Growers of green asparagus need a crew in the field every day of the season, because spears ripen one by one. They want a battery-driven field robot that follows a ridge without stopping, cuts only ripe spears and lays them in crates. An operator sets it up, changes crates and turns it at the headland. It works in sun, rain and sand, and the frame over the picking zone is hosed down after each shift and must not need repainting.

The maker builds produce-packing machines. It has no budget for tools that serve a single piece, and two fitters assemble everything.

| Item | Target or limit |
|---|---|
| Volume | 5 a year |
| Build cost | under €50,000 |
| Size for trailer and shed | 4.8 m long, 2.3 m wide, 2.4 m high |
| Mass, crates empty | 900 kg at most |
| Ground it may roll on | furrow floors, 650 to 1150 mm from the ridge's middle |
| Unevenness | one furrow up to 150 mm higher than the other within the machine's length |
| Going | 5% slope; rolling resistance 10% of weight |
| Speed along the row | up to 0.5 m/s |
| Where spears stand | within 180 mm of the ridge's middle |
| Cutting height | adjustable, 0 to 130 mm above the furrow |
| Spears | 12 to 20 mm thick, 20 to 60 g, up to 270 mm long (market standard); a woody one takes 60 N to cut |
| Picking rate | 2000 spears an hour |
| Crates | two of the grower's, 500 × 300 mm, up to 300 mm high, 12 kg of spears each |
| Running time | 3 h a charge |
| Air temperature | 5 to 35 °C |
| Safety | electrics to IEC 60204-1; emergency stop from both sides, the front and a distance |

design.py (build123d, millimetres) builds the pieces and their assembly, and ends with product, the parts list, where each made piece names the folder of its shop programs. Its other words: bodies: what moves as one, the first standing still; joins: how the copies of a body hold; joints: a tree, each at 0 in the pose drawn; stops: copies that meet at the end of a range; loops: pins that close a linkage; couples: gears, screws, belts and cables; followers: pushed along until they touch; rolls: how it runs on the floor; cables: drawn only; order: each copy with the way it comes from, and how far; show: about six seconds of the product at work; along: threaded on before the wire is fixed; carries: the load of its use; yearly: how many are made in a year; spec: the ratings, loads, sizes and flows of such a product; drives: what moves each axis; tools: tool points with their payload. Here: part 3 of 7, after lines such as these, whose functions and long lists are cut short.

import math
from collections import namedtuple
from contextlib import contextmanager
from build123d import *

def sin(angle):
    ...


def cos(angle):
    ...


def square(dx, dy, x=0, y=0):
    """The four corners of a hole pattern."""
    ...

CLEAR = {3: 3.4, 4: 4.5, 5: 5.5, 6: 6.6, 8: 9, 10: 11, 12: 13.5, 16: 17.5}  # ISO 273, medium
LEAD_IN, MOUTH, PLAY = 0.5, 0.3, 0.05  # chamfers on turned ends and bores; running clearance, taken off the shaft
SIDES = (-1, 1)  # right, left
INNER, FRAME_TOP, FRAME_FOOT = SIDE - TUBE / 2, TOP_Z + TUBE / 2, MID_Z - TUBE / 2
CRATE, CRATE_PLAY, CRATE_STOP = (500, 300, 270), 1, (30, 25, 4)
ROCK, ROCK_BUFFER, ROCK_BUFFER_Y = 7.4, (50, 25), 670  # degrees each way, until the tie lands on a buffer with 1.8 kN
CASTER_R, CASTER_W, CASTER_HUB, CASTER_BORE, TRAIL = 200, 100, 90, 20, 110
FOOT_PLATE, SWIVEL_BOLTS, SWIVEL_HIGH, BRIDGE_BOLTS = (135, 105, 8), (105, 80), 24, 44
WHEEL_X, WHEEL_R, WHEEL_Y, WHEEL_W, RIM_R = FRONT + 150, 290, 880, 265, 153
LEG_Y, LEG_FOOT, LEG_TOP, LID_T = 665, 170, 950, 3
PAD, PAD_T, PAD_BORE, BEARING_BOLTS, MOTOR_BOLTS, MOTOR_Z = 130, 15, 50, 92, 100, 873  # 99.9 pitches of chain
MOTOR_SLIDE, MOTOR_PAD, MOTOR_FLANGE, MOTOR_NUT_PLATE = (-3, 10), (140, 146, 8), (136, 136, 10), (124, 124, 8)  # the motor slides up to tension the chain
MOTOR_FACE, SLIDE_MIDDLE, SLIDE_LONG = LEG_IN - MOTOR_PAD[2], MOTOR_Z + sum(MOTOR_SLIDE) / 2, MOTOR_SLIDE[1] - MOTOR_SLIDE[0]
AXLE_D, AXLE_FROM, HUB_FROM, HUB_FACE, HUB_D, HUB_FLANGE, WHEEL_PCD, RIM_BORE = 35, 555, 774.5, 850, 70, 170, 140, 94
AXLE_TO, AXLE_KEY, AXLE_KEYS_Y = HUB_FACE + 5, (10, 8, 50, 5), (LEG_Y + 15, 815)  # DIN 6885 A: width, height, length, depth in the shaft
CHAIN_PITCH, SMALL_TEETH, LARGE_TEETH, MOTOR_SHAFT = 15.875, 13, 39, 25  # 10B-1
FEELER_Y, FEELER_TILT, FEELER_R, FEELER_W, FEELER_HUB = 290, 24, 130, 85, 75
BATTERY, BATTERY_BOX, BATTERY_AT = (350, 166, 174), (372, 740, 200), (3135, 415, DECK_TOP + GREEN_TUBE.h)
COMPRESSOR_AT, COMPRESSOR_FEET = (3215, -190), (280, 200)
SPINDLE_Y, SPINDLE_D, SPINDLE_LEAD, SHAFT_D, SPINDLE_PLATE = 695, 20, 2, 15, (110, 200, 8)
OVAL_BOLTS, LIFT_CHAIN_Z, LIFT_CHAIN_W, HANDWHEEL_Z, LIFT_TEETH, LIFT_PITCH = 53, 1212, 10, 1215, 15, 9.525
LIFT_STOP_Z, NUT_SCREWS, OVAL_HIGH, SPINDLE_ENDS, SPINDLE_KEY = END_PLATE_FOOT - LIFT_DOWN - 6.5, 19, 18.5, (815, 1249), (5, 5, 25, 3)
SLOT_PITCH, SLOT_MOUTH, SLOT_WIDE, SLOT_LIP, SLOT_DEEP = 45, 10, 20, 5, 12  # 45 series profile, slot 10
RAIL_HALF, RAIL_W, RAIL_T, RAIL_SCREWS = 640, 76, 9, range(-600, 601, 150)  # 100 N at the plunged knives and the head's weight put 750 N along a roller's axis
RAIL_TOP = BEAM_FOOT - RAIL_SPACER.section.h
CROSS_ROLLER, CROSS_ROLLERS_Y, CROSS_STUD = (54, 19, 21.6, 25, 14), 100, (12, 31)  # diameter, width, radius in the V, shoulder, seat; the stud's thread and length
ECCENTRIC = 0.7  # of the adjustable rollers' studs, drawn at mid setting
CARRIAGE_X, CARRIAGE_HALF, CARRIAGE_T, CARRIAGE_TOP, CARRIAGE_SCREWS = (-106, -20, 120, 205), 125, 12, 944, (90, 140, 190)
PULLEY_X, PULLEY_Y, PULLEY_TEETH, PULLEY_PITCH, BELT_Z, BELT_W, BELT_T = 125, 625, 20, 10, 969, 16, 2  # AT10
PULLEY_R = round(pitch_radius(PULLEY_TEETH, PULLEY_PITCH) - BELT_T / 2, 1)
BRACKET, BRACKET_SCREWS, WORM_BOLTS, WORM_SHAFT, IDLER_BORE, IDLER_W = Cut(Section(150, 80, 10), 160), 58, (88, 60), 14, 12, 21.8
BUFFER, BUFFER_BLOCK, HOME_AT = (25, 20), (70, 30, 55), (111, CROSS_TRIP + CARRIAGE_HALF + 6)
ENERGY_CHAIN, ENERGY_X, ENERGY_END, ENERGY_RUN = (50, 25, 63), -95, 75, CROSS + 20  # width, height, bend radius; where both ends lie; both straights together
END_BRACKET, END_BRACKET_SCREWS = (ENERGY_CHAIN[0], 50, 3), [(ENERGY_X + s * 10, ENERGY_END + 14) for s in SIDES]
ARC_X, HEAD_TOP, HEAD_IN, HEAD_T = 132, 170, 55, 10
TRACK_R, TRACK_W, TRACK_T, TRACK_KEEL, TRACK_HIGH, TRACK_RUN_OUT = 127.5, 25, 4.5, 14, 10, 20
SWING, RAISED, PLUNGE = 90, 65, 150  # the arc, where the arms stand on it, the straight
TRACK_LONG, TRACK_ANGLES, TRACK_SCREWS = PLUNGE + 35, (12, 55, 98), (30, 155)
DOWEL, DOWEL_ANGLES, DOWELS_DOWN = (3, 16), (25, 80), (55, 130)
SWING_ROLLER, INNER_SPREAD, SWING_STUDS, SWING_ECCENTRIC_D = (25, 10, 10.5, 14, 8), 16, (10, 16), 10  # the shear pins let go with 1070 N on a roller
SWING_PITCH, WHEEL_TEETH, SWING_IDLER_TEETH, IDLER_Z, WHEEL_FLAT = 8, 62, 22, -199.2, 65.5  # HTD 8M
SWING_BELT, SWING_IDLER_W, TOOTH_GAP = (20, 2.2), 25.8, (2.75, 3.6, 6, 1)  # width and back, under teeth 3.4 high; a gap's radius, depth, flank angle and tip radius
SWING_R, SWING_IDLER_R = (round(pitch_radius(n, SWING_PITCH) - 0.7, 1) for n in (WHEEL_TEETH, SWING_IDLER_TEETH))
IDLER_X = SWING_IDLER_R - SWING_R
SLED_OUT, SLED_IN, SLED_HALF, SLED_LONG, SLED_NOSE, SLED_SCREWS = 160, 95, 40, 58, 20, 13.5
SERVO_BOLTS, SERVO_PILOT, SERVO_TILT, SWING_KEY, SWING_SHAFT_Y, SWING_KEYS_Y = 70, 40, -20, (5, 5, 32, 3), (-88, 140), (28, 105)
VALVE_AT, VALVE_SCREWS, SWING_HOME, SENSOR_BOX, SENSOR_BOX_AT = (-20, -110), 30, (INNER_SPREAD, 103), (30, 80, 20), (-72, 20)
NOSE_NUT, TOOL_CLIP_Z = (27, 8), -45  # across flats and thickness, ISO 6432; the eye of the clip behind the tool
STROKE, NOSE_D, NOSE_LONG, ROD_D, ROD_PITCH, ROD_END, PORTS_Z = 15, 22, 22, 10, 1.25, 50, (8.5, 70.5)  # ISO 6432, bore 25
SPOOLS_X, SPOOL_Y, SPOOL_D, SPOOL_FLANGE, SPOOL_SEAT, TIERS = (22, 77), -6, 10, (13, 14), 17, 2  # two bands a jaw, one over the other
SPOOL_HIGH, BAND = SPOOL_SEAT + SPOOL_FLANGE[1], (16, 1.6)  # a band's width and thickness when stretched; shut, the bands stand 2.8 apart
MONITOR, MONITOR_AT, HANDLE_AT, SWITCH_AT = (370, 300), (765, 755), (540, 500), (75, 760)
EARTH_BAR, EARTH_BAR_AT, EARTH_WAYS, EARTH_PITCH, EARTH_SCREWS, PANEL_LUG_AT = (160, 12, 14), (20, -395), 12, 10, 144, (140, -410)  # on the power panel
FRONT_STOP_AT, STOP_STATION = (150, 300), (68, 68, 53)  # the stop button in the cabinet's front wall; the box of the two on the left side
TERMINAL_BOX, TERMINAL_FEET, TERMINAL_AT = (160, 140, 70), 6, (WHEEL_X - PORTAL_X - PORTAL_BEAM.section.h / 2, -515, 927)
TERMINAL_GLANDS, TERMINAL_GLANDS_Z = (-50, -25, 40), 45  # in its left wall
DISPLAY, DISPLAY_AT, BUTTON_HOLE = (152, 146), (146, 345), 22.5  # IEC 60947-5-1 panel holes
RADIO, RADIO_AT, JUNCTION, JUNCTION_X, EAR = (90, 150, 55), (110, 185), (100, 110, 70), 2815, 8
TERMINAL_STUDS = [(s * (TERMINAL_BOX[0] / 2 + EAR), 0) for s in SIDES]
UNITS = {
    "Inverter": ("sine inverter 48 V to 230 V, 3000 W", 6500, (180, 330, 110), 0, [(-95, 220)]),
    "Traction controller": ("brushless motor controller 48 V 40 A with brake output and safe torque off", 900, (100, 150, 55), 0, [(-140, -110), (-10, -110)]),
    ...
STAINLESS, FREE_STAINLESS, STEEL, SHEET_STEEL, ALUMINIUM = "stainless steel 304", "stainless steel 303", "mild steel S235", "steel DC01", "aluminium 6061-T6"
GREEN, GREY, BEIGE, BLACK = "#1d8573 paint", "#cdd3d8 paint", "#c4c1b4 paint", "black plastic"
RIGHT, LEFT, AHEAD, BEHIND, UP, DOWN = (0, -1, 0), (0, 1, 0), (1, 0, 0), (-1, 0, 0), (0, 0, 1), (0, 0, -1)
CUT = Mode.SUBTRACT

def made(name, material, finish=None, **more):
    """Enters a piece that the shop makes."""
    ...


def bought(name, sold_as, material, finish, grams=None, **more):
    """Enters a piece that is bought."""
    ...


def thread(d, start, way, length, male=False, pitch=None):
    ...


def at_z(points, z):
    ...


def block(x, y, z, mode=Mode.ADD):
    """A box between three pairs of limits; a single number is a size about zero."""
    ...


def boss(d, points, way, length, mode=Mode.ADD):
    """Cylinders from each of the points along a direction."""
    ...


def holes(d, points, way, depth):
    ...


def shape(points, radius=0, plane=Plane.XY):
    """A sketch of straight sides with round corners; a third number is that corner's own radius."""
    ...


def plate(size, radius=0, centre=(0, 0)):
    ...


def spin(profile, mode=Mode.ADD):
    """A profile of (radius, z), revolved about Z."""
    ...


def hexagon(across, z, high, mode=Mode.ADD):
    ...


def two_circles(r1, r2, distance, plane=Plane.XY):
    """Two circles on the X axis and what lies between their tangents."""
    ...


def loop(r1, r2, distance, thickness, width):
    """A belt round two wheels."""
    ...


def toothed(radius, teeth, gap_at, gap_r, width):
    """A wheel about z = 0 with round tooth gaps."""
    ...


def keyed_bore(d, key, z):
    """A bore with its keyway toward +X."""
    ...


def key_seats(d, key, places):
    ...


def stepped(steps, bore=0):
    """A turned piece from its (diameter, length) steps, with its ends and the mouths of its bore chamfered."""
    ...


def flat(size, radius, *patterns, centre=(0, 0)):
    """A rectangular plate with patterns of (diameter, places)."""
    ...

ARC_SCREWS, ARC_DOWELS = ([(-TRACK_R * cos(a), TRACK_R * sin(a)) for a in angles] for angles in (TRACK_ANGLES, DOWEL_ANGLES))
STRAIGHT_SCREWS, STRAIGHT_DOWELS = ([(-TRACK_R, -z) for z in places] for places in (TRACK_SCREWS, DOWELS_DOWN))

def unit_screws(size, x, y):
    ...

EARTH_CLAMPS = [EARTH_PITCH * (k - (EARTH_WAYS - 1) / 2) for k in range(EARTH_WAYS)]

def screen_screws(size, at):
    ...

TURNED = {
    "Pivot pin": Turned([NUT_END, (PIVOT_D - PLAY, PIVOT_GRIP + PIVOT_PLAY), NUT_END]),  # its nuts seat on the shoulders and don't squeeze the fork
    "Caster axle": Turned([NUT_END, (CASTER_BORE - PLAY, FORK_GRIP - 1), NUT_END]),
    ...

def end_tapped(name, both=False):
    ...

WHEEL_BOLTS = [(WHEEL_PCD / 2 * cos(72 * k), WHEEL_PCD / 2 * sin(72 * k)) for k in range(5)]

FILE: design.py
@made("Band spool", ALUMINIUM)
def make_band_spool():
    with BuildPart() as piece:
        stepped(*TURNED["Band spool"])
    return piece.part


@made("Hood spacer", ALUMINIUM)
def make_hood_spacer():
    with BuildPart() as piece:
        end_tapped("Hood spacer", both=True)
    return piece.part


@made("Panel boss", STEEL, GREY)
def make_panel_boss():
    with BuildPart() as piece:
        stepped(*TURNED["Panel boss"])
    return piece.part


# ---- Bought units

CASTER_WHEEL, FEELER_WHEEL = "trailer wheel 4.00-8 on a dished galvanised rim, two sealed ball bearings, bore 20", "barrow wheel 3.00-4 on a dished galvanised rim, two sealed ball bearings, bore 20"
DRIVE_WHEEL = "traction wheel 23 x 10.5-12, five bolts on 140, 600 kg"


def air_tyre(radius, bead, width, rim_width, wall, shoulder):
    """A tyre's casing about z = 0, open between its beads."""
    outer = [(bead, rim_width / 2, 0), (bead + 12, rim_width / 2, 0), (bead + 12, width / 2, min(16, (width - rim_width) / 2 - 1)), (radius, width / 2, shoulder)]
    inner = [(bead, rim_width / 2 - wall, 0), (bead + 12 + wall, rim_width / 2 - wall, 0), (bead + 12 + wall, width / 2 - wall, 6), (radius - wall, width / 2 - wall, shoulder - wall)]
    for half, mode in ((outer, Mode.ADD), (inner, CUT)):
        spin(half + [(r, -z, c) for r, z, c in half[::-1]], mode)


def small_wheel_rim(bead, rim_width, hub):
    """Two dished pressings on a hub tube with two ball bearings."""
    half = [(CASTER_BORE / 2, hub / 2), (13, hub / 2), (13, hub / 2 - 1), (26, hub / 2 - 1), (26, 22), (bead - 22, 2), (bead - 2.5, 2), (bead - 2.5, rim_width / 2 + 2.5), (bead + 11, rim_width / 2 + 2.5), (bead + 11, rim_width / 2), (bead, rim_width / 2)]
    spin(half + [(r, -z) for r, z in half[::-1]])


CASTER_SHOULDER, SIPES, SIPE, KERB_RIB_R = 38, 60, (4, 2.5), 150  # the sipes' number, width and depth


def tyre_sipe(side):
    """One notch across the shoulder."""
    r, z, floor = CASTER_R - CASTER_SHOULDER, CASTER_W / 2 - CASTER_SHOULDER, CASTER_SHOULDER - SIPE[1]
    outline = [(floor, 22), (floor, 44), (floor, 66), (floor + 10, 66), (floor + 10, 22)]
    return extrude(shape([(r + u * cos(a), side * (z + u * sin(a))) for u, a in outline], plane=Plane.XZ), SIPE[0] / 2, both=True)


@bought("Caster tyre", CASTER_WHEEL, "rubber", "#2a2724 rubber", 2030)
def make_caster_tyre():
    sipes = [tyre_sipe(s) for s in SIDES]
    with BuildPart() as piece:
        air_tyre(CASTER_R, 101, CASTER_W, 62, 7, CASTER_SHOULDER)
        for s, sipe in zip(SIDES, sipes):
            spin([(KERB_RIB_R + u, s * (CASTER_W / 2 + v)) for u, v in ((-3, -1), (-1, 1), (1, 1), (3, -1))])
            with PolarLocations(0, SIPES):
                add(sipe, mode=CUT)
        for z in (-20, -7, 7, 20):  # ribbed tread
            spin([(CASTER_R - 4, z - 1.5), (CASTER_R + 1, z - 1.5), (CASTER_R + 1, z + 1.5), (CASTER_R - 4, z + 1.5)], CUT)
    return piece.part


@bought("Caster rim", CASTER_WHEEL, STEEL, "zinc steel", 2200)
def make_caster_rim():
    with BuildPart() as piece:
        small_wheel_rim(101, 62, CASTER_HUB)
        boss(8, [(88, 0, 0)], UP, 30)  # valve
    return piece.part


@bought("Feeler tyre", FEELER_WHEEL, "rubber", "#2a2724 rubber", 850)
def make_feeler_tyre():
    with BuildPart() as piece:
        air_tyre(FEELER_R, 51, FEELER_W, 52, 6, 36)
    return piece.part


@bought("Feeler rim", FEELER_WHEEL, STEEL, "zinc steel", 900)
def make_feeler_rim():
    with BuildPart() as piece:
        small_wheel_rim(51, 52, FEELER_HUB)
    return piece.part


RIM_W, LUGS, LUG_HIGH = 215, 15, 26


def tyre_lug(side):
    """One bar of the chevron, from the crown round the shoulder."""
    half, casing = WHEEL_W / 2, WHEEL_R - LUG_HIGH
    bar = [(62, -8), (40, -16), (-48, 76), (-48, half + 5), (-20, half + 5), (-20, 84)]
    tread = [(casing - 4, -30), (WHEEL_R, -30), (WHEEL_R, half, 40), (casing - 54, half), (casing - 54, half - 9), (casing - 4, half - 9, 38)]
    with BuildPart() as lug:
        extrude(shape([(u, side * z) for u, z in bar], plane=Plane.YZ.offset(-WHEEL_R - 10)), 110)
        spin([(r, side * z, *corner) for r, z, *corner in tread], Mode.INTERSECT)
    return lug.part


@bought("Drive tyre", DRIVE_WHEEL, "rubber", "#241f1b rubber", 10500)
def make_drive_tyre():
    lugs = [tyre_lug(s) for s in SIDES]
    with BuildPart() as piece:
        air_tyre(WHEEL_R - LUG_HIGH, RIM_R, WHEEL_W - 10, RIM_W, 9, 42)
        for k, lug in enumerate(lugs):
            with PolarLocations(0, LUGS, k * 180 / LUGS):
                add(lug)
    return piece.part


@bought("Drive rim", DRIVE_WHEEL, STEEL, "#b9bdc0 paint", 6000)
def make_drive_rim():
    edge, disc = RIM_W / 2, HUB_FACE - WHEEL_Y
    with BuildPart() as piece:
        well = [(RIM_R - 3, edge + 3), (RIM_R + 11, edge + 3), (RIM_R + 11, edge), (RIM_R, edge), (RIM_R, 75), (RIM_R - 18, 55)]
        inside = [(RIM_R - 21, 56), (RIM_R - 3, 76)]
        spin([(RIM_BORE / 2, disc), (RIM_BORE / 2, disc + 5), (95, disc + 5), (RIM_R - 21, 15), *inside, *well, *[(r, -z) for r, z in (inside + well)[::-1]], (RIM_R - 21, 7), (97, disc)])
        holes(CLEAR[12], at_z(WHEEL_BOLTS, disc), UP, 5)
        boss(10, [(RIM_R - 11, 0, 65)], (-cos(45), 0, sin(45)), 35)  # valve
    return piece.part


SWIVEL, SWIVEL_PLATE = "caster swivel head with sealed double ball race, holes 105 x 80, 300 kg", 8


@bought("Swivel top", SWIVEL, STEEL, "zinc steel", 800, threads=[thread(8, p, DOWN, SWIVEL_PLATE) for p in at_z(square(*SWIVEL_BOLTS), SWIVEL_HIGH)])
def make_swivel_top():
    with BuildPart() as piece:
        block(FOOT_PLATE[0] - 10, FOOT_PLATE[1] - 5, (SWIVEL_HIGH - SWIVEL_PLATE, SWIVEL_HIGH))
        spin([(40.05, 6), (44, 6), (47, 12), (44, SWIVEL_HIGH - SWIVEL_PLATE), (40.05, SWIVEL_HIGH - SWIVEL_PLATE)])
        holes(8, at_z(square(*SWIVEL_BOLTS), SWIVEL_HIGH), DOWN, SWIVEL_PLATE)
    return piece.part


@bought("Swivel ring", SWIVEL, STEEL, "zinc steel", 600, threads=[thread(8, p, UP, 14) for p in at_z(square(BRIDGE_BOLTS, BRIDGE_BOLTS), 0)])
def make_swivel_ring():
    with BuildPart() as piece:
        spin([(15, 0), (40, 0), (40, SWIVEL_HIGH - SWIVEL_PLATE - PLAY), (15, SWIVEL_HIGH - SWIVEL_PLATE - PLAY)])
        holes(8, at_z(square(BRIDGE_BOLTS, BRIDGE_BOLTS), 0), UP, 14)
    return piece.part


AXLE_BEARING, SHAFT_BEARING = "flanged bearing unit UCF207, shaft 35, bolts 92 apart", "oval flanged bearing unit KFL002, shaft 15, bolts 53 apart"
OVAL_FLANGE, OVAL_GRUB = 6, 15.8
UCF_A = 117  # side of the flange
UCF_W = 90  # hub diameter at the flange
UCF_E = 92  # bolt spacing
UCF_HOLE = 14  # bolt hole
UCF_G = 16  # flange thickness
UCF_HUB = 34  # height of the housing
UCF_I = 19  # height of the bearing's middle
UCF_BORE = 35  # shaft diameter
UCF_SEAT = 72  # ball seat of the insert
UCF_B = 42.9  # inner ring's length
UCF_SHORT = 17.5  # inner ring from the middle to its short end
UCF_BO = 20  # insert's outer ring width
UCF_RIM = 46.1  # inner ring's outside
UCF_GRUB = 8  # two grub screws, 120 degrees apart
UCF_END = 6  # grub screws from the long end


@bought("Axle bearing", AXLE_BEARING, "cast iron", GREEN, 1020)
def make_ucf_housing():
    with BuildPart() as housing:
        with BuildSketch():
            RectangleRounded(UCF_A, UCF_A, (UCF_A - UCF_E) / 2)
        extrude(amount=UCF_G)
        fillet(housing.edges().group_by(Axis.Z)[-1], 1.5)
        with Locations((0, 0, UCF_G)):
            Cone(UCF_W / 2 - 0.5, 0.46 * UCF_W, UCF_HUB - UCF_G, align=(Align.CENTER, Align.CENTER, Align.MIN))
        with Locations(Pos(0, 0, (UCF_G + UCF_HUB) / 2 + 1) * Rot(0, 0, -90) * Rot(0, 90, 0)):  # the grease nipple
            Cylinder(3.5, UCF_W / 2 + 4, align=(Align.CENTER, Align.CENTER, Align.MIN))
            Cylinder(2.2, UCF_W / 2 + 8, align=(Align.CENTER, Align.CENTER, Align.MIN))
        with Locations((0, 0, UCF_I)):
            Sphere(UCF_SEAT / 2 + 0.05, mode=Mode.SUBTRACT)  # the insert swivels in this seat
        with Locations((0, 0, UCF_I / 2)):
            Box(UCF_SEAT + 0.1, UCF_BO + 0.6, UCF_I, mode=Mode.SUBTRACT)  # the insert goes in here, turned on edge
        Cylinder(0.42 * UCF_A, 0.7 * UCF_G, mode=Mode.SUBTRACT)  # the back is hollow
        with GridLocations(UCF_E, UCF_E, 2, 2):
            Cylinder(UCF_HOLE / 2, 3 * UCF_G, mode=Mode.SUBTRACT)
    return housing.part


@bought("Axle bearing outer ring", AXLE_BEARING, "bearing steel 100Cr6", "bright steel", 264)
def make_ucf_outer_ring():
    with BuildPart() as ring:
        Sphere(UCF_SEAT / 2)
        Cylinder(UCF_SEAT, UCF_BO, mode=Mode.INTERSECT)
        Cylinder(UCF_RIM / 2 + 0.05, UCF_BO, mode=Mode.SUBTRACT)
        with Locations((0, 0, -UCF_BO / 2), (0, 0, UCF_BO / 2)):
            Cylinder(0.2 * UCF_RIM + 0.3 * UCF_SEAT, 2.4, mode=Mode.SUBTRACT)  # the seals lie a little deep
    return Pos(0, 0, UCF_I) * ring.part


UCF_GRUBS = [(Vector(0, 0, UCF_I - UCF_SHORT + UCF_B - UCF_END), Vector(cos(a), sin(a), 0)) for a in (120, 240)]


@bought("Axle bearing inner ring", AXLE_BEARING, "bearing steel 100Cr6", "bright steel", 216, threads=[thread(UCF_GRUB, p + out * UCF_BORE / 2, out, (UCF_RIM - UCF_BORE) / 2) for p, out in UCF_GRUBS])
def make_ucf_inner_ring():
    with BuildPart() as ring:
        boss(UCF_RIM, [(0, 0, UCF_I - UCF_SHORT)], UP, UCF_B)
        chamfer(ring.edges().filter_by(GeomType.CIRCLE), 0.6)
        Cylinder(UCF_BORE / 2, 3 * UCF_B, mode=CUT)
        for point, out in UCF_GRUBS:
            holes(UCF_GRUB, [point], out, UCF_RIM)
    return ring.part


@bought("Oval bearing", SHAFT_BEARING, "zinc", "#3f6fb5 paint", 55)
def make_oval_bearing():
    with BuildPart() as piece:
        for plane in (Plane.XY, Plane.XY.rotated((0, 0, 180))):
            extrude(two_circles(19, 7, OVAL_BOLTS / 2, plane), OVAL_FLANGE)
        boss(38, [(0, 0, 0)], UP, 13)
        holes(23.1, [(0, 0, 0)], UP, 13)
        holes(7, [(s * OVAL_BOLTS / 2, 0, 0) for s in SIDES], UP, OVAL_FLANGE)
    return piece.part


@bought("Oval bearing ring", SHAFT_BEARING, "bearing steel 100Cr6", "bright steel", 25, threads=[thread(4, (0, 11.5, OVAL_GRUB), RIGHT, 4)])
def make_oval_bearing_ring():
    with BuildPart() as piece:
        spin([(SHAFT_D / 2, 0), (11.5, 0), (11.5, OVAL_HIGH), (SHAFT_D / 2, OVAL_HIGH)])
        holes(4, [(0, 0, OVAL_GRUB)], LEFT, 12)
    return piece.part


TRACTION = "brushless planetary gear motor 48 V 500 W, 3000 rpm, 50:1, with encoder and spring brake 24 V 4 N m, IP65"
MOTOR_KEY, WORM_KEY = (8, 7, 32, 4), (5, 5, 20, 3)  # DIN 6885

@bought("Traction motor", TRACTION, "aluminium", "#202326 paint", 9500)
def make_traction_motor():
    with BuildPart() as piece:
        flat(MOTOR_FLANGE, 10, (CLEAR[8], square(MOTOR_BOLTS, MOTOR_BOLTS)))
        spin([(0, -4), (PAD_BORE / 2 - 0.2, -4), (PAD_BORE / 2 - 0.2, 0), (50, 0), (50, 130), (0, 130)])  # gear
        extrude(shape([(-50, -50), (50, -50), (50, 50), (-50, 50)], 18, Plane.XY.offset(130)), 150)  # motor
        spin([(0, 280), (46, 280), (46, 330), (34, 330), (34, 365, 5), (0, 365)])  # brake and encoder
        block(50, (50, 72), (200, 270))  # terminal box
        holes(MOTOR_SHAFT + 0.1, [(0, 0, -4)], UP, 64)
    return piece.part


SPROCKET_W, SPROCKET_HUB, SPROCKET_GRUB = 9, 33, 20
MOTOR_SHOULDER, MOTOR_END = MOTOR_FACE - LEG_Y + SPROCKET_HUB, MOTOR_FACE - LEG_Y - SPROCKET_W / 2 + 0.5


@bought("Traction shaft", TRACTION, "steel C45", "bright steel", 600, threads=[thread(10, (0, 0, MOTOR_END), UP, 22)])
def make_traction_shaft():
    with BuildPart() as piece:
        boss(MOTOR_SHAFT - 0.02, [(0, 0, MOTOR_END)], UP, 59.9 - MOTOR_END)
        boss(MOTOR_SHAFT + 5, [(0, 0, MOTOR_SHOULDER)], UP, -4.1 - MOTOR_SHOULDER)
        block((0, MOTOR_SHAFT / 2 + MOTOR_KEY[1] - MOTOR_KEY[3]), MOTOR_KEY[0] - 0.04, (MOTOR_END + 3, MOTOR_END + 3 + MOTOR_KEY[2]))
        holes(10, [(0, 0, MOTOR_END)], UP, 22)  # DIN 332 D
    return piece.part


def chain_radius(teeth, pitch):
    return pitch / 2 / sin(180 / teeth)


def sprocket(teeth, pitch, width, hub, bore, key, grub=None):
    """Teeth about z = 0, the hub above them."""
    radius = chain_radius(teeth, pitch)
    toothed(radius + 0.2 * pitch, teeth, radius, 0.34 * pitch, width)
    boss(hub[0], [(0, 0, 0)], UP, hub[1])
    keyed_bore(bore, key, (-width, hub[1]))
    if grub:
        holes(8, [(0, 0, grub)], LEFT, hub[0])


def chain(teeth, pitch, distance, inner, outer):
    """A roller chain round two sprockets."""
    r1, r2 = (chain_radius(n, pitch) for n in teeth)
    loop(r1 - 0.34 * pitch, r2 - 0.34 * pitch, distance, 0.8 * pitch, outer)
    extrude(two_circles(r1 + 0.2 * pitch, r2 + 0.2 * pitch, distance), inner / 2, both=True, mode=CUT)


@bought("Motor sprocket", "sprocket 10B-1, 13 teeth, bore 25 with keyway", "steel C45", "steel")
def make_motor_sprocket():
    with BuildPart() as piece:
        sprocket(SMALL_TEETH, CHAIN_PITCH, SPROCKET_W, (47, SPROCKET_HUB), MOTOR_SHAFT, MOTOR_KEY)
    return piece.part


@bought("Axle sprocket", "sprocket 10B-1, 39 teeth, bore 35 with keyway", "steel C45", "steel", threads=[thread(8, (0, 32, SPROCKET_GRUB), RIGHT, 14)])
def make_axle_sprocket():
    with BuildPart() as piece:
        sprocket(LARGE_TEETH, CHAIN_PITCH, SPROCKET_W, (64, SPROCKET_HUB), AXLE_D, AXLE_KEY, SPROCKET_GRUB)
    return piece.part


@bought("Drive chain", "roller chain 10B-1, simplex, 100 pitches", "steel", "blackened steel", 1500)
def make_drive_chain():
    with BuildPart() as piece:
        chain((LARGE_TEETH, SMALL_TEETH), CHAIN_PITCH, MOTOR_Z - WHEEL_R, 9.65, 17)
    return piece.part


LIFT_HUB = LIFT_CHAIN_Z - FRAME_TOP - SPINDLE_PLATE[2] - OVAL_HIGH


@bought("Lift sprocket", "sprocket 06B-1, 15 teeth, bore 15 with keyway", "steel C45", "zinc steel")
def make_lift_sprocket():
    with BuildPart() as piece:
        sprocket(LIFT_TEETH, LIFT_PITCH, 5.3, (34, LIFT_HUB), SHAFT_D, SPINDLE_KEY)
    return piece.part


@bought("Lift chain", "roller chain 06B-1, simplex, 307 pitches with one cranked link", "steel", "#3b2f28 paint", 1200)
def make_lift_chain():
    with BuildPart() as piece:
        chain((LIFT_TEETH, LIFT_TEETH), LIFT_PITCH, 2 * SPINDLE_Y, 5.72, LIFT_CHAIN_W)
    return piece.part


LEAD_SCREW = "trapezoidal lead screw Tr20 x 2, self-locking, with machined end and bronze flange nut"
SPINDLE_KEY_Z = HANDWHEEL_Z


@bought("Lift spindle", LEAD_SCREW, FREE_STAINLESS, "bright steel", 900, threads=[thread(6, (0, 0, SPINDLE_ENDS[1]), DOWN, 14)])
def make_lift_spindle():
    with BuildPart() as piece:
        shoulder = FRAME_TOP + SPINDLE_PLATE[2]
        boss(SPINDLE_D, [(0, 0, SPINDLE_ENDS[0])], UP, shoulder - SPINDLE_ENDS[0])  # its thread
        boss(SHAFT_D - 0.02, [(0, 0, shoulder)], UP, SPINDLE_ENDS[1] - shoulder)
        key_seats(SHAFT_D, SPINDLE_KEY, [SPINDLE_KEY_Z])
        holes(6, [(0, 0, SPINDLE_ENDS[1])], DOWN, 12)
    return piece.part


@bought("Lift nut", LEAD_SCREW, "phosphor bronze", "bronze", 190)
def make_lift_nut():
    with BuildPart() as piece:
        spin([(SPINDLE_D / 2 + PLAY, 0), (24, 0), (24, 8), (14, 8), (14, 27), (SPINDLE_D / 2 + PLAY, 27)])
        holes(CLEAR[5], [(0, s * NUT_SCREWS, 0) for s in SIDES], UP, 8)
    return piece.part


HANDWHEEL, HANDWHEEL_HUB = "disc handwheel 125 with revolving handle, bore 15 with keyway", SPINDLE_ENDS[1] + 0.5 - HANDWHEEL_Z


@bought("Handwheel", HANDWHEEL, "aluminium", "aluminium", 300)
def make_handwheel():
    with BuildPart() as piece:
        spin([(0, -0.35), (15, -0.35), (17, 24), (50, 35), (62.5, 33, 4), (62.5, 47, 5), (50, 47, 3), (48, 41), (18, HANDWHEEL_HUB), (0, HANDWHEEL_HUB)])
        keyed_bore(SHAFT_D, SPINDLE_KEY, (-1, HANDWHEEL_HUB + 1))
    return piece.part


@bought("Handwheel handle", HANDWHEEL, "PA6", BLACK, 40)
def make_handwheel_handle():
    with BuildPart() as piece:
        spin([(0, 0), (5, 0), (5, 10), (9, 38, 20), (7, 62, 4), (0, 62)])
    return piece.part


def vee_edge(half, base, thick):
    """One edge of a V rail as (from the middle, height)."""
    return [(half - thick / 2, base), (half - 0.25, base + thick / 2 - 0.25), (half - 0.25, base + thick / 2 + 0.25), (half - thick / 2, base + thick)]


def vee_roller(size, reach, offset):
    """A sealed V roller on its shoulder, so far toward +Y from the stud's axis."""
    d, wide, root, shoulder, _ = size
    flank = d / 2 - root
    profile = [(0, 0), (shoulder / 2, 0), (shoulder / 2, reach - wide / 2), (d / 2, reach - wide / 2), (d / 2, reach - flank), (root, reach), (d / 2, reach + flank), (d / 2, reach + wide / 2), (0, reach + wide / 2)]
    revolve(shape(profile, plane=Plane.XZ.offset(-offset)), Axis((0, offset, 0), UP))


@bought("V rail", "hardened and ground stainless flat V rail 76 x 9, 1280 long", "stainless steel 420", "bright steel", 6300)
def make_v_rail():
    edge = vee_edge(RAIL_W / 2, -RAIL_T, RAIL_T)
    with BuildPart() as piece:
        extrude(shape(edge + [(-x, z) for x, z in edge[::-1]], plane=Plane.XZ), RAIL_HALF, both=True)
        holes(CLEAR[8], [(0, y, 0) for y in RAIL_SCREWS], DOWN, RAIL_T)
    return piece.part


CROSS_BEARING, SWING_BEARING = (f"sealed stainless double-row V guide bearing {size}" for size in ("54, 5000 N radial, 2500 N axial", "25, 1500 N radial"))
CROSS_STUD_THREAD = [thread(CROSS_STUD[0], (0, 0, 0.5 - CARRIAGE_T), DOWN, CROSS_STUD[1] - CARRIAGE_T + 0.5, True)]


def cross_roller(offset):
    """Its stud goes through the carriage; a key in the stud's end sets it from below while the nut is tightened."""
    d, long = CROSS_STUD
    vee_roller(CROSS_ROLLER, RAIL_TOP - RAIL_T / 2 - CARRIAGE_TOP, offset)
    boss(CROSS_ROLLER[4] - 0.02, [(0, 0, 0)], DOWN, CARRIAGE_T - 0.5)
    boss(d, [(0, 0, 0)], DOWN, long)
    hexagon(6, -long, 6, CUT)


@bought("Cross roller", CROSS_BEARING + ", concentric through stud M12", "stainless steel 420", "bright steel", 350, threads=CROSS_STUD_THREAD)
def make_cross_roller():
    with BuildPart() as piece:
        cross_roller(0)
    return piece.part


@bought("Cross eccentric", CROSS_BEARING + ", eccentric through stud M12", "stainless steel 420", "bright steel", 350, threads=CROSS_STUD_THREAD)
def make_cross_eccentric():
    with BuildPart() as piece:
        cross_roller(ECCENTRIC)
    return piece.part


ROLLER_REACH, JOURNAL = HEAD_IN - TRACK_HIGH + TRACK_T / 2 - SLED_HALF, (10, 12, 2)  # the stud inside the wheel, and its head
WHEEL_FROM, WHEEL_TO = (ROLLER_REACH + s * SWING_ROLLER[1] / 2 for s in SIDES)
SWING_CONCENTRIC = SWING_BEARING + ", concentric stud M8"


@bought("Swing roller", SWING_CONCENTRIC, "stainless steel 420", "bright steel", 24)
def make_swing_roller():
    with BuildPart() as piece:
        vee_roller(SWING_ROLLER, ROLLER_REACH, 0)
        holes(SWING_ROLLER[0], [(0, 0, 0)], UP, WHEEL_FROM)
        holes(JOURNAL[0] + 0.02, [(0, 0, WHEEL_TO)], DOWN, SWING_ROLLER[1])
        holes(JOURNAL[1] + 0.1, [(0, 0, WHEEL_TO)], DOWN, JOURNAL[2] + 0.02)
    return piece.part


@bought("Swing roller stud", SWING_CONCENTRIC, "stainless steel 420", "bright steel", 14, threads=[thread(SWING_ROLLER[4], (0, 0, 0), DOWN, SWING_STUDS[0], True)])
def make_swing_roller_stud():
    with BuildPart() as piece:
        boss(SWING_ROLLER[4], [(0, 0, 0)], DOWN, SWING_STUDS[0])
        boss(SWING_ROLLER[3], [(0, 0, 0)], UP, WHEEL_FROM - 0.02)
        boss(JOURNAL[0], [(0, 0, 0)], UP, WHEEL_TO)
        boss(JOURNAL[1], [(0, 0, WHEEL_TO)], DOWN, JOURNAL[2])
        hexagon(4, WHEEL_TO - 4, 4, CUT)
    return piece.part


@bought("Swing eccentric", SWING_BEARING + ", plain eccentric stud 10", "stainless steel 420", "bright steel", 44)
def make_swing_eccentric():
    with BuildPart() as piece:
        vee_roller(SWING_ROLLER, ROLLER_REACH, ECCENTRIC)
        boss(SWING_ECCENTRIC_D - 0.02, [(0, 0, 0)], DOWN, SWING_STUDS[1])
        hexagon(4, WHEEL_TO - 4, 4, CUT)
    return piece.part


TRACK_EDGE = [(TRACK_KEEL / 2, 0), (TRACK_KEEL / 2, TRACK_HIGH - TRACK_T), *vee_edge(TRACK_W / 2, TRACK_HIGH - TRACK_T, TRACK_T)]
ARC_TRACK, STRAIGHT_TRACK = (f"hardened stainless V track 25, {form}, with dowel holes, its joint ground to match by the supplier" for form in ("ring segment 255, 110 degrees", "straight, 185 long"))


def track_section(side):
    """The same on the arc and on the straight, which is its tangent."""
    return shape([(k * u - TRACK_R, side * (HEAD_IN - v)) for k in SIDES for u, v in TRACK_EDGE[::k]])


def arc_track(side):
    revolve(track_section(side), Axis.Y, SWING + TRACK_RUN_OUT)
    for d, points in ((CLEAR[4], ARC_SCREWS), (DOWEL[0], ARC_DOWELS)):
        holes(d, [(x, side * HEAD_IN, z) for x, z in points], (0, -side, 0), TRACK_HIGH)


def straight_track(side):
    extrude(track_section(side), TRACK_LONG, dir=DOWN)
    for d, points in ((CLEAR[4], STRAIGHT_SCREWS), (DOWEL[0], STRAIGHT_DOWELS)):
        holes(d, [(x, side * HEAD_IN, z) for x, z in points], (0, -side, 0), TRACK_HIGH)


@bought("Right arc track", ARC_TRACK + ", right", "stainless steel 420", "bright steel")
def make_right_arc_track():
    with BuildPart() as piece:
        arc_track(-1)
    return piece.part


@bought("Left arc track", ARC_TRACK + ", left", "stainless steel 420", "bright steel")
def make_left_arc_track():
    with BuildPart() as piece:
        arc_track(1)
    return piece.part


@bought("Right straight track", STRAIGHT_TRACK + ", right", "stainless steel 420", "bright steel")
def make_right_straight_track():
    with BuildPart() as piece:
        straight_track(-1)
    return piece.part


@bought("Left straight track", STRAIGHT_TRACK + ", left", "stainless steel 420", "bright steel")
def make_left_straight_track():
    with BuildPart() as piece:
        straight_track(1)
    return piece.part


WORM_MOTOR, PULLEY_GRUB = "AC worm gear motor 230 V 370 W, 2800 rpm, 7.5:1, size 030 with output flange, encoder and spring brake 4 N m, IP65", 16


@bought("Cross motor", WORM_MOTOR, "aluminium", "#2b2e33 paint", 6800, threads=[thread(6, p, UP, 10) for p in at_z(square(*WORM_BOLTS), 0)])
def make_cross_motor():
    with BuildPart() as piece:
        flat((104, 80, 10), 8, (6, square(*WORM_BOLTS)))
        boss(62, [(0, 0, 0)], UP, 40)
        extrude(shape([(-40, -40), (55, -40), (55, 40), (-40, 40)], 12, Plane.XY.offset(36)), 58)  # worm gear
        boss(90, [(30, 40, 65)], LEFT, 22)
        boss(108, [(30, 62, 65)], LEFT, 190)  # motor
        with Locations(Plane(origin=(30, 135, 65), z_dir=LEFT).location):
            with PolarLocations(55, 20):
                Box(10, 2.5, 130)  # cooling ribs
        boss(118, [(30, 200, 65)], LEFT, 105)  # fan cowl over brake and encoder
        block((80, 118), (85, 160), (30, 100))  # terminal box
        holes(WORM_SHAFT + 0.1, [(0, 0, 0)], UP, 80)
    return piece.part


@bought("Cross motor shaft", WORM_MOTOR, "steel C45", "bright steel", 150)
def make_cross_motor_shaft():
    with BuildPart() as piece:
        boss(WORM_SHAFT - 0.02, [(0, 0, 79.9)], DOWN, 122)
        block((0, WORM_SHAFT / 2 + WORM_KEY[1] - WORM_KEY[3]), WORM_KEY[0] - 0.04, (-32, -32 + WORM_KEY[2]))
    return piece.part


def belt_wheel(radius, teeth, gap, belt):
    toothed(radius, teeth, radius - 0.6, gap, belt + 1)
    for s in SIDES:
        boss(2 * radius + 7, [(0, 0, s * (belt + 1) / 2)], (0, 0, s), 1.5)


def idler(radius, teeth, belt, wide):
    belt_wheel(radius, teeth, 2.6, belt)
    boss(17, [(0, 0, -wide / 2)], UP, wide)
    holes(IDLER_BORE, [(0, 0, -wide / 2)], UP, wide)


@bought("Cross pulley", "timing pulley AT10, 20 teeth, 16 mm belt, bore 14 with keyway", "aluminium", "aluminium", threads=[thread(6, (0, 17, PULLEY_GRUB), RIGHT, 10)])
def make_cross_pulley():
    with BuildPart() as piece:
        belt_wheel(PULLEY_R, PULLEY_TEETH, 2.6, BELT_W)
        boss(34, [(0, 0, 0)], UP, 22)
        keyed_bore(WORM_SHAFT, WORM_KEY, (-12, 22))
        holes(6, [(0, 0, PULLEY_GRUB)], LEFT, 18)
    return piece.part


@bought("Cross idler", "timing pulley AT10, 20 teeth, 16 mm belt, idler with two sealed ball bearings, bore 12", "aluminium", "aluminium")
def make_cross_idler():
    with BuildPart() as piece:
        idler(PULLEY_R, PULLEY_TEETH, BELT_W, IDLER_W)
    return piece.part


@bought("Swing idler", "timing pulley HTD 8M, 22 teeth, 20 mm belt, idler with two sealed ball bearings, bore 12", "aluminium", "aluminium")
def make_swing_idler():
    with BuildPart() as piece:
        idler(SWING_IDLER_R, SWING_IDLER_TEETH, SWING_BELT[0], SWING_IDLER_W)
    return piece.part


@bought("Cross belt", "timing belt AT10, 16 wide, steel-corded polyurethane, 2700 long", "TPU", "#d9d6cc plastic", 270)
def make_cross_belt():
    with BuildPart() as piece:
        loop(PULLEY_R, PULLEY_R, 2 * PULLEY_Y, BELT_T, BELT_W)  # its back; the teeth lie in the gaps of pulleys and clamp
    return piece.part


@bought("Swing belt", "timing belt round-tooth 8 mm, 20 wide, endless, 760 long, 95 teeth", "rubber", "black rubber", 73)
def make_swing_belt():
    with BuildPart() as piece:
        loop(SWING_R, SWING_IDLER_R, math.hypot(IDLER_X, IDLER_Z), *SWING_BELT[::-1])  # its back; the teeth lie in the gaps of wheels and clamp
    return piece.part


SERVO = "servo gear motor 230 V 400 W, 3000 rpm, right-angle planetary gearbox 20:1 with hollow shaft 15, encoder and spring brake 24 V, IP65"


@bought("Swing servo", SERVO, "aluminium", "#1c1d20 paint", 3100)
def make_swing_servo():
    with BuildPart() as piece:
        flat((84, 84, 8), 7, (CLEAR[5], square(SERVO_BOLTS, SERVO_BOLTS)))
        spin([(0, -3), (SERVO_PILOT / 2 - 0.2, -3), (SERVO_PILOT / 2 - 0.2, 0), (36, 0), (36, 80, 4), (0, 80)])
        extrude(shape([(-29, 14), (29, 14), (29, 72), (-29, 72)], 7, Plane.YZ.offset(20)), 160)  # motor with brake
        boss(50, [(180, 0, 43)], AHEAD, 22)  # encoder
        boss(16, [(x, 0, 43) for x in (135, 165)], RIGHT, 45)  # sockets
        holes(28.1, [(0, 0, -3)], UP, 83)
        holes(34.1, [(0, 0, 29.95)], UP, 20.1)  # the hub's bearings and gear
    return piece.part


@bought("Swing servo hub", SERVO, "steel C45", "bright steel", 320)
def make_swing_servo_hub():
    with BuildPart() as piece:
        boss(28, [(0, 0, 0)], UP, 80)
        boss(34, [(0, 0, 30)], UP, 20)
        keyed_bore(SHAFT_D, SWING_KEY, (0, 80))
    return piece.part


CYLINDER = "round air cylinder 25 x 15, magnetic piston, 295 N at 6 bar, with two reed switches and flow restrictors"
ELBOW = (-19, 14)  # where the tubes leave the two push-in elbows, which swivel
ELBOW_WAYS = (RIGHT, DOWN)


@bought("Jaw cylinder", CYLINDER, "aluminium", "bright steel", 190, threads=[thread(NOSE_D, (0, 0, 0), DOWN, NOSE_LONG, True, 1.5)])
def make_jaw_cylinder():
    rod = ROD_D / 2 + PLAY
    with BuildPart() as piece:
        spin([(rod, -NOSE_LONG), (NOSE_D / 2, -NOSE_LONG), (NOSE_D / 2, 0), (15, 0), (15, 17), (13.25, 17), (13.25, 62), (15, 62), (15, 79), (0, 79), (0, 55.05), (12.5, 55.05), (12.5, 44.95 - STROKE), (rod, 44.95 - STROKE)])
        block(24, 16, (79, 103))
        holes(8, [(0, -8, 91)], LEFT, 16)
        boss(12, [(-13, 0, z) for z in PORTS_Z], BEHIND, 12)
        for z, out in zip(PORTS_Z, ELBOW_WAYS):
            boss(10, [(ELBOW[0], 0, z)], out, ELBOW[1])
    return piece.part


@bought("Cylinder nut", "nose nut M22 x 1.5 for an ISO 6432 cylinder, 27 across flats", "steel", "zinc steel", threads=[thread(NOSE_D, (0, 0, 0), UP, NOSE_NUT[1], pitch=1.5)])
def make_cylinder_nut():
    with BuildPart() as piece:
        hexagon(NOSE_NUT[0], 0, NOSE_NUT[1])
        holes(NOSE_D, [(0, 0, 0)], UP, NOSE_NUT[1])
    return piece.part


@bought("Jaw piston", CYLINDER, "stainless steel 304", "chrome", 85, threads=[thread(ROD_D, (0, 0, -ROD_END), UP, 22, True, ROD_PITCH)])
def make_jaw_piston():
    with BuildPart() as piece:
        spin([(0, -ROD_END), (ROD_D / 2, -ROD_END), (ROD_D / 2, 45), (12.45, 45), (12.45, 55), (0, 55)])
    return piece.part


@bought("Jaw valve", "solenoid valve 5/2, G1/8, 24 V 3 W", "aluminium", "#30343a paint", 140)
def make_jaw_valve():
    with BuildPart() as piece:
        flat((60, 27, 18), 1, (CLEAR[4], [(s * VALVE_SCREWS / 2, 0) for s in SIDES]))
        block((30, 62), 22, (0, 22))  # coil
        boss(11, [(x, 13, 9) for x in (-20, 0, 20)], LEFT, 14)
    return piece.part


@bought("Gripping band", "food-safe rubber band 20 x 2, 90 long, stretched to 140", "rubber NR", "#5b4a8c rubber")
def make_gripping_band():
    with BuildPart() as piece:
        loop(SPOOL_D / 2, SPOOL_D / 2, SPOOLS_X[1] - SPOOLS_X[0], *BAND[::-1])
    return piece.part


@bought("Proximity switch", "inductive proximity switch M12 x 1, flush, 4 mm on all metals, 24 V, PNP", "brass", "chrome", 25, threads=[thread(12, (0, 0, 0), UP, 45, True, 1)])
def make_proximity_switch():
    with BuildPart() as piece:
        spin([(0, 0), (6, 0), (6, 45), (3, 48), (3, 55), (0, 55)])
    return piece.part


@bought("Switch nut", "thin nut M12 x 1 for a proximity switch", "brass", "chrome", threads=[thread(12, (0, 0, 0), UP, 4, pitch=1)])
def make_switch_nut():
    with BuildPart() as piece:
        hexagon(17, 0, 4)
        holes(12, [(0, 0, 0)], UP, 4)
    return piece.part


@bought("Rod nut", "ISO4035 M10x1.25", STAINLESS, STAINLESS)
def make_rod_nut():
    with BuildPart() as piece:
        hexagon(16, 0, 5)
        holes(ROD_D, [(0, 0, 0)], UP, 5)
    return piece.part


@bought("Jack nut", "ISO4035 M8", STAINLESS, STAINLESS)
def make_jack_nut():
    with BuildPart() as piece:
        hexagon(13, 0, 4)
        holes(8, [(0, 0, 0)], UP, 4)
    return piece.part


def rubber_buffer(size, d, stud):
    spin([(0, -stud), (d / 2, -stud), (d / 2, 0), (size[0] / 2, 0), (size[0] / 2, size[1], 1), (0, size[1])])


@bought("End buffer", "rubber buffer mount 25 x 20 M6, one stud 10 mm", "rubber NR", "black rubber", 25, threads=[thread(6, (0, 0, 0), DOWN, 10, True)])
def make_end_buffer():
    with BuildPart() as piece:
        rubber_buffer(BUFFER, 6, 10)
    return piece.part


@bought("Axle buffer", "rubber buffer mount 50 x 25 M10, one stud 20 mm", "rubber NR", "black rubber", 100, threads=[thread(10, (0, 0, 0), DOWN, 20, True)])
def make_axle_buffer():
    with BuildPart() as piece:
        rubber_buffer(ROCK_BUFFER, 10, 20)
    return piece.part


@bought("Chain bracket", "energy chain 17 x 38, bend radius 63, 720 long: end bracket with tie comb", "PA6-GF30", BLACK, 140)
def make_chain_bracket():
    (wide, long, thick), high = END_BRACKET, ENERGY_CHAIN[1]
    with BuildPart() as piece:
        flat(END_BRACKET, 0, (CLEAR[5], [(x - ENERGY_X, y - ENERGY_END) for x, y in END_BRACKET_SCREWS]), centre=(0, long / 2))
        for s in SIDES:
            block((s * (wide / 2 - 6), s * wide / 2), (0, high), (0, high))
        block(wide, (long - 14, long), (0, 7))
        for x in (-14, -1, 6, 14):  # the comb, to which each lead is tied
            block((x - 1, x + 1), (long - 10, long), (0, 7), CUT)
    return piece.part


@bought("Slot nut", "T-slot nut for profile, slot 10, M8, steel", "steel", "zinc steel", threads=[thread(8, (0, 0, -1), DOWN, 10)])
def make_slot_nut():
    with BuildPart() as piece:
        extrude(shape([(-4.9, -1), (4.9, -1), (4.9, -SLOT_LIP), (9.5, -SLOT_LIP), (9.5, -8.5), (7, -11), (-7, -11), (-9.5, -8.5), (-9.5, -SLOT_LIP), (-4.9, -SLOT_LIP)], plane=Plane.YZ), 10, both=True)
        holes(8, [(0, 0, 0)], DOWN, 12)
    return piece.part


@bought("Crate", "stacking harvest crate 500 x 300 x 270, 15 kg", "PP", "#0a2fd6 plastic", 1150)
def make_crate():
    (long, wide, high), rib, wall = CRATE, 8, 2.5
    with BuildPart() as piece:
        for z, thick in ((0, 14), (90, 4), (165, 4), (high - 45, 10)):
            block(long, wide, (z, z + thick))
        block(long - 2 * rib, wide - 2 * rib, (0, high - 35))
        for x in (-150, -50, 50, 150):
            block((x - 2, x + 2), wide, (0, high - 35))
        block(long, 4, (0, high - 35))
        for s in SIDES:
            block((s * (long / 2 - 45), s * long / 2), wide, (high - 35, high))
            for k in SIDES:
                block((s * (long / 2 - 45), s * long / 2), (k * (wide / 2 - 35), k * wide / 2), (0, high))
        extrude(shape([(-125, high - 36), (125, high - 36), (75, high + 25, 25), (-75, high + 25, 25)], plane=Plane.XZ), wide / 2, both=True)  # raised grips
        block(long - 2 * (rib + wall), wide - 2 * (rib + wall), (3, high + 30), CUT)
        with BuildSketch(Plane.XZ):
            with Locations((0, high - 8)):
                SlotOverall(110, 28)
            with Locations(*[(x + dx, z) for x in (-100, 0, 100) for dx in (-30, 0, 30) for z in (52, 129)]):
                Rectangle(9, 50)
        extrude(amount=wide, both=True, mode=CUT)
        with BuildSketch(Plane.YZ):
            with Locations(*[(s * y, z) for s in SIDES for y in (30, 60, 90) for z in (52, 129)]):
                Rectangle(9, 50)
        extrude(amount=long, both=True, mode=CUT)
    return piece.part


@bought("Battery", "sealed lead battery 12 V 65 Ah, 350 x 166 x 174", "ABS", "#2c2c2e plastic", 21000)
def make_battery():
    with BuildPart() as piece:
        plate(BATTERY, 6)
        boss(18, [(s * 145, 50, BATTERY[2]) for s in SIDES], UP, 8)
    return piece.part


COMPRESSOR = "oil-free air compressor 230 V 550 W, 8 bar, with 6 litre receiver, pressure switch, filter-regulator and dump valve"
PUMP_SCREWS = square(200, 60)


@bought("Air receiver", COMPRESSOR, STEEL, "#e2c010 paint", 6000, threads=[thread(6, p, DOWN, 8) for p in at_z(PUMP_SCREWS, 195)])
def make_air_receiver():
    with BuildPart() as piece:
        for s in SIDES:
            block((s * COMPRESSOR_FEET[0] / 2 - 15, s * COMPRESSOR_FEET[0] / 2 + 15), COMPRESSOR_FEET[1] + 24, (0, 4))
            block((s * COMPRESSOR_FEET[0] / 2 - 15, s * COMPRESSOR_FEET[0] / 2 + 15), 70, (0, 35))
        block(220, 90, (170, 195))
        for r, half, mode in ((85, 205, Mode.ADD), (82.5, 202.5, CUT)):
            revolve(shape([(-half, 105, 0), (half, 105, 0), (half, 105 + r, r - 30), (-half, 105 + r, r - 30)], plane=Plane.XZ), Axis((0, 0, 105), AHEAD), mode=mode)
        holes(CLEAR[6], at_z(square(*COMPRESSOR_FEET), 0), UP, 4)
        holes(6, at_z(PUMP_SCREWS, 195), DOWN, 8)
    return piece.part


@bought("Air pump", COMPRESSOR, "aluminium", "#1b1b1d paint", 9000)
def make_air_pump():
    with BuildPart() as piece:
        block(220, 80, (195, 199))
        block(160, 70, (195, 215))
        boss(105, [(-90, 10, 255)], AHEAD, 110)  # motor
        block((20, 86), 90, (205, 290))
        for z in range(296, 332, 9):
            block((15, 91), 84, (z, z + 4))  # ribbed cylinder
        boss(50, [(53, 0, 285)], UP, 50)
        block((-40, 40), (-95, -30), (200, 245))  # regulator
        boss(12.04, [(0, -72, 245)], UP, 20)
        boss(42, [(-65, -30, 230)], RIGHT, 62)  # gauge
        holes(CLEAR[6], at_z(PUMP_SCREWS, 195), UP, 4)
    return piece.part


@bought("Regulator knob", COMPRESSOR, "ABS", "#c8202a plastic", 30)
def make_regulator_knob():
    with BuildPart() as piece:
        spin([(6, 0), (22, 0), (20, 45, 5), (0, 45), (0, 20), (6, 20)])
    return piece.part


@bought("Depth camera", "time-of-flight colour and depth camera, 512 x 424, USB 3.0", "ABS", BLACK, 970, threads=[thread(6.35, (0, 0, 0), DOWN, 9, pitch=1.27)])
def make_depth_camera():
    with BuildPart() as piece:
        extrude(shape([(-33, -67), (33, -67), (33, 0), (-33, 0)], 4, Plane.XZ), 125, both=True)
        holes(6.35, [(0, 0, 0)], DOWN, 9)  # 1/4-20 UNC
        holes(22, [(0, y, -67) for y in (-95, -45)], UP, 3)
        block(24, (-15, 55), (-67, -65), CUT)
    return piece.part


@bought("Camera screw", "socket cap screw 1/4-20 UNC x 1/2", STAINLESS, STAINLESS, threads=[thread(6.35, (0, 0, 0), DOWN, 12.7, True, 1.27)])
def make_camera_screw():
    with BuildPart() as piece:
        spin([(0, -12.7), (3.175, -12.7), (3.175, 0), (4.75, 0), (4.75, 6.35), (0, 6.35)])
        hexagon(4.76, 3, 4, CUT)
    return piece.part


def make_unit(size):
    """A cased electrical unit with two fixing ears, two terminal rows and vents."""
    wide, high, deep = size
    with BuildPart() as piece:
        plate(size, 2)
        block(min(wide, 24), high + 4 * EAR, (0, 2))
        holes(CLEAR[5], at_z(unit_screws(size, 0, 0), 0), UP, 2)
        block(wide - 6, high - 6, (3, deep - 8), CUT)
        for s in SIDES:
            block(wide - 8, (s * (high / 2 - 18), s * (high / 2 - 4)), (deep, deep + 8))
        for y in (-10, 0, 10):
            block(wide - 12, (y - 2, y + 2), (deep - 3, deep), CUT)
    return piece.part


for unit, (sold_as, grams, *_) in UNITS.items():
    bought(unit, sold_as, "ABS V0", "#4a5058 plastic", grams)
bought("Battery fuse", "fuse holder with fuse 150 A 58 V", "ABS V0", "#4a5058 plastic", 120)
bought("Radio receiver", "radio stop set 24 V: receiver with two-channel stop relay that also drops when the signal fails, IP65, and hand-held sender with stop button", "ABS", "#b9c8cc plastic", 450)
bought("Sensor box", "sensor and actuator distributor, 4 x M12 sockets, 24 V, IP67", "PBT-GF30", "#e0a010 plastic", 70)
bought("Junction box", "terminal box with 16 terminals and air manifold, IP65", "ABS", "#e4e7ea plastic", 450)
MONITOR_UNIT, DISPLAY_UNIT = "panel monitor 15 inch, 24 V 20 W, IP65", "touch panel 5.7 inch, 24 V 6 W, IP65"


def screen_case(size):
    plate((*size, 8), 4)
    block(size[0] - 25, size[1] - 25, (-40, 0))
    block(size[0] - 31, size[1] - 31, (-37, 0), CUT)
    block(size[0] - 44, size[1] - 44, (5, 8), CUT)
    holes(3, at_z(screen_screws(size, (0, 0)), 0), UP, 6.5)


@bought("Monitor", MONITOR_UNIT, "aluminium", "#3b4048 paint", 3500, threads=[thread(3, p, UP, 6.5) for p in at_z(screen_screws(MONITOR, (0, 0)), 0)])
def make_monitor():
    with BuildPart() as piece:
        screen_case(MONITOR)
    return piece.part


@bought("Display", DISPLAY_UNIT, "aluminium", "#3b4048 paint", 700, threads=[thread(3, p, UP, 6.5) for p in at_z(screen_screws(DISPLAY, (0, 0)), 0)])
def make_display():
    with BuildPart() as piece:
        screen_case(DISPLAY)
    return piece.part


@bought("Monitor glass", MONITOR_UNIT, "glass", "#a3aeb3 paint")
def make_monitor_glass():
    with BuildPart() as piece:
        block(MONITOR[0] - 47, MONITOR[1] - 47, (5, 7))
    return piece.part


@bought("Display glass", DISPLAY_UNIT, "glass", "#8fa0ad paint")
def make_display_glass():
    with BuildPart() as piece:
        block(DISPLAY[0] - 47, DISPLAY[1] - 47, (5, 7))
    return piece.part


BUTTON_THREAD = [thread(22, (0, 0, 0), DOWN, 14, True, 1)]
STATION = "emergency stop station 68 x 68 with fixing lugs and gland, 40 mm head, 2 NC, IP65"


def operator(*head):
    """A 22 mm control head: its neck goes through the panel."""
    spin([(0, -14), (11, -14), (11, 0), (14.5, 0), (14.5, 7), (12, 9), *head])


@bought("Black button", "industrial push button 22 mm, momentary, flush, black", "PA6", BLACK, 20, threads=BUTTON_THREAD)
@bought("Green button", "industrial push button 22 mm, momentary, flush, green", "PA6", "#1fae8a plastic", 20, threads=BUTTON_THREAD)
def make_button():
    with BuildPart() as piece:
        operator((11, 9), (11, 13, 1), (0, 13))
    return piece.part


@bought("Selector", "panel selector switch 22 mm, 2 positions, maintained", "PA6", BLACK, 25, threads=BUTTON_THREAD)
def make_selector():
    with BuildPart() as piece:
        operator((0, 9))
        block(7, 26, (7, 26))
    return piece.part


@bought("Station button", STATION, "PA6", "#d8242c plastic", 20)
@bought("Stop button", "emergency stop button 22 mm, 40 mm head, twist release", "PA6", "#d8242c plastic", 40, threads=BUTTON_THREAD)
def make_stop_button():
    with BuildPart() as piece:
        operator((12, 20), (20, 22), (20, 34, 6), (0, 36))
    return piece.part


@bought("Stop station", STATION, "ABS", "#e0c010 plastic", 120)
def make_stop_station():
    wide, high, deep = STOP_STATION
    with BuildPart() as piece:
        plate(STOP_STATION, 6)
        block(wide - 5, high - 5, (2.5, deep - 2.5), CUT)  # its contacts
        block(20, high + 4 * EAR, (0, 2))
        holes(CLEAR[5], at_z(unit_screws(STOP_STATION, 0, 0), 0), UP, 2)
        boss(18, [(wide / 2, 0, 14)], AHEAD, 20)  # gland
        holes(22, [(0, 0, deep)], DOWN, 2.5)
    return piece.part


@bought("Terminal box", "terminal box 160 x 140 x 70 on wall brackets, 8 terminals, three glands, IP65", "ABS", "#8d9399 plastic", 420)
def make_terminal_box():
    wide, high, deep = TERMINAL_BOX
    top = TERMINAL_FEET + deep
    with BuildPart() as piece:
        extrude(shape([(-wide / 2, -high / 2), (wide / 2, -high / 2), (wide / 2, high / 2), (-wide / 2, high / 2)], 8, Plane.XY.offset(TERMINAL_FEET)), deep)
        fillet(piece.edges().group_by(Axis.Z)[-1], 2)
        block(wide - 10, high - 10, (TERMINAL_FEET + 3, top - 3), CUT)  # its terminals
        block(wide + 4 * EAR, 24, (0, TERMINAL_FEET))
        holes(CLEAR[5], at_z(TERMINAL_STUDS, 0), UP, TERMINAL_FEET)
        block(wide - 24, high - 24, (top - 1, top), CUT)  # the lid's field
        holes(7, at_z(square(wide - 14, high - 14), top), DOWN, 2)  # its sunk screws
        boss(18, [(wide / 2, y, TERMINAL_GLANDS_Z) for y in TERMINAL_GLANDS], AHEAD, 20)
    return piece.part


@bought("Earth bar", "brass earth bar, 12 screw clamps for one wire of 1.5 to 16 mm2 each", "brass", "brass")
def make_earth_bar():
    long, wide, high = EARTH_BAR
    with BuildPart() as piece:
        block(long, wide, (0, 3))
        block(EARTH_WAYS * EARTH_PITCH, wide, (0, high))
        holes(CLEAR[5], [(s * EARTH_SCREWS / 2, 0, 0) for s in SIDES], UP, 3)
        holes(5.5, [(x, -wide / 2, high / 2) for x in EARTH_CLAMPS], LEFT, wide)
        boss(7, [(x, 0, high) for x in EARTH_CLAMPS], UP, 4)  # the clamps' screws
    return piece.part


@bought("Control switch", "rotary cam switch 22 mm, 24 V control on and off, red handle", "PA6", "#d8404c plastic", 40, threads=BUTTON_THREAD)
def make_control_switch():
    with BuildPart() as piece:
        operator((0, 9))
        block(12, 44, (7, 32))
    return piece.part


MAIN_SWITCH = "main switch handle 22 mm, red on yellow, lockable"


@bought("Main switch plate", MAIN_SWITCH, "PA6", "#e0a010 plastic", 40, threads=BUTTON_THREAD)
def make_main_switch_plate():
    with BuildPart() as piece:
        plate((66, 66, 6), 5)
        boss(22, [(0, 0, 0)], DOWN, 14)
    return piece.part


@bought("Main switch knob", MAIN_SWITCH, "PA6", "#b81820 plastic", 40)
def make_main_switch_knob():
    with BuildPart() as piece:
        spin([(0, 6), (29, 6), (27, 22, 3), (0, 22)])
        block(12, 52, (20, 38))
    return piece.part


def contact_block(wide, high, deep):
    boss(29, [(0, 0, 0)], UP, 14)
    block(wide, high, (14, deep))
    holes(22, [(0, 0, 0)], UP, 13)


@bought("Contact block", "contact block with ring nut for 22 mm controls, two contacts, 24 V 6 A", "PA6-GF30 V0", "#55595e plastic", 30, threads=[thread(22, (0, 0, 0), UP, 13, pitch=1)])
def make_contact_block():
    with BuildPart() as piece:
        contact_block(28, 34, 45)
    return piece.part


@bought("Isolator", "two-pole DC isolator 60 V 125 A with ring nut for a 22 mm handle", "PA6-GF30 V0", "#55595e plastic", 300, threads=[thread(22, (0, 0, 0), UP, 13, pitch=1)])
def make_isolator():
    with BuildPart() as piece:
        contact_block(64, 80, 70)
    return piece.part


CABLE_GLAND = "cable gland M20 x 1.5, cable 7 to 13 mm, nylon, IP68"
GLAND_D = 20  # entry thread, major diameter
GLAND_TL = 9  # length of the entry thread, from the hexagon
GLAND_RING = 1  # sealing ring under the hexagon, squeezed
GLAND_S = 25  # spanner size of body and dome nut
GLAND_H = 27  # height above the panel, tightened
GLAND_HEX = 6.5  # top of the body's hexagon above the panel

GLAND_NECK = 21.2  # neck inside the dome nut
GLAND_SEAL = 17.2  # outside of the seal
GLAND_CMAX = 13  # thickest cable
GLAND_NS = 26  # spanner size of the locknut
GLAND_NT = 6  # thickness of the locknut
GLAND_PANEL = 2  # panel between sealing ring and locknut, as drawn


def gland_helper(s, z, h):
    with BuildPart() as hexagon:
        with Locations((0, 0, z)):
            Cylinder(0.578 * s, h, align=(Align.CENTER, Align.CENTER, Align.MIN))
        chamfer(hexagon.faces().sort_by(Axis.Z)[-1].edges(), 0.05 * s)
        with BuildSketch(Plane.XY.offset(z)):
            RegularPolygon(s / 2, 6, major_radius=False)
        extrude(amount=h, mode=Mode.INTERSECT)
    return hexagon.part


@bought("Gland", CABLE_GLAND, "PA6", BLACK, 6.5, threads=[thread(GLAND_D, (0, 0, 1), DOWN, 9, True, 1.5)])
def make_gland_body():
    r, top, end = GLAND_D / 2, 0.66 * GLAND_H, GLAND_RING - GLAND_TL
    with BuildPart() as body:
        add(gland_helper(GLAND_S, GLAND_RING, GLAND_HEX - GLAND_RING))
        with BuildSketch(Plane.XZ):  # entry thread below, neck for the dome nut above
            Polygon((0, end), (r - 0.7, end), (r, end + 0.7), (r, GLAND_RING + 0.5), (GLAND_NECK / 2, GLAND_RING + 0.5), (GLAND_NECK / 2, top), (0, top), align=None)
        revolve(axis=Axis.Z)
        with BuildSketch(Plane.XZ):  # cable bore, and the pocket of the seal
            Polygon((0, -GLAND_TL - 1), (GLAND_CMAX / 2 + 0.4, -GLAND_TL - 1), (GLAND_CMAX / 2 + 0.4, GLAND_HEX), (GLAND_SEAL / 2, GLAND_HEX), (GLAND_SEAL / 2, top + 1), (0, top + 1), align=None)
        revolve(axis=Axis.Z, mode=Mode.SUBTRACT)
    return body.part


@bought("Gland seal", CABLE_GLAND, "rubber", "black rubber", 2.1)
def make_gland_seal():
    with BuildPart() as seal:
        with BuildSketch(Plane.XZ):
            Polygon((GLAND_CMAX / 2, GLAND_HEX), (GLAND_SEAL / 2 - 0.05, GLAND_HEX), (GLAND_SEAL / 2 - 0.05, 0.7 * GLAND_H), (GLAND_CMAX / 2 + 0.6, 0.93 * GLAND_H), (GLAND_CMAX / 2, 0.93 * GLAND_H), align=None)
        revolve(axis=Axis.Z)
        with BuildSketch():  # the sealing ring under the hexagon
            Circle(GLAND_S / 2)
            Circle(GLAND_D / 2 + 0.1, mode=Mode.SUBTRACT)
        extrude(amount=GLAND_RING)
    return seal.part
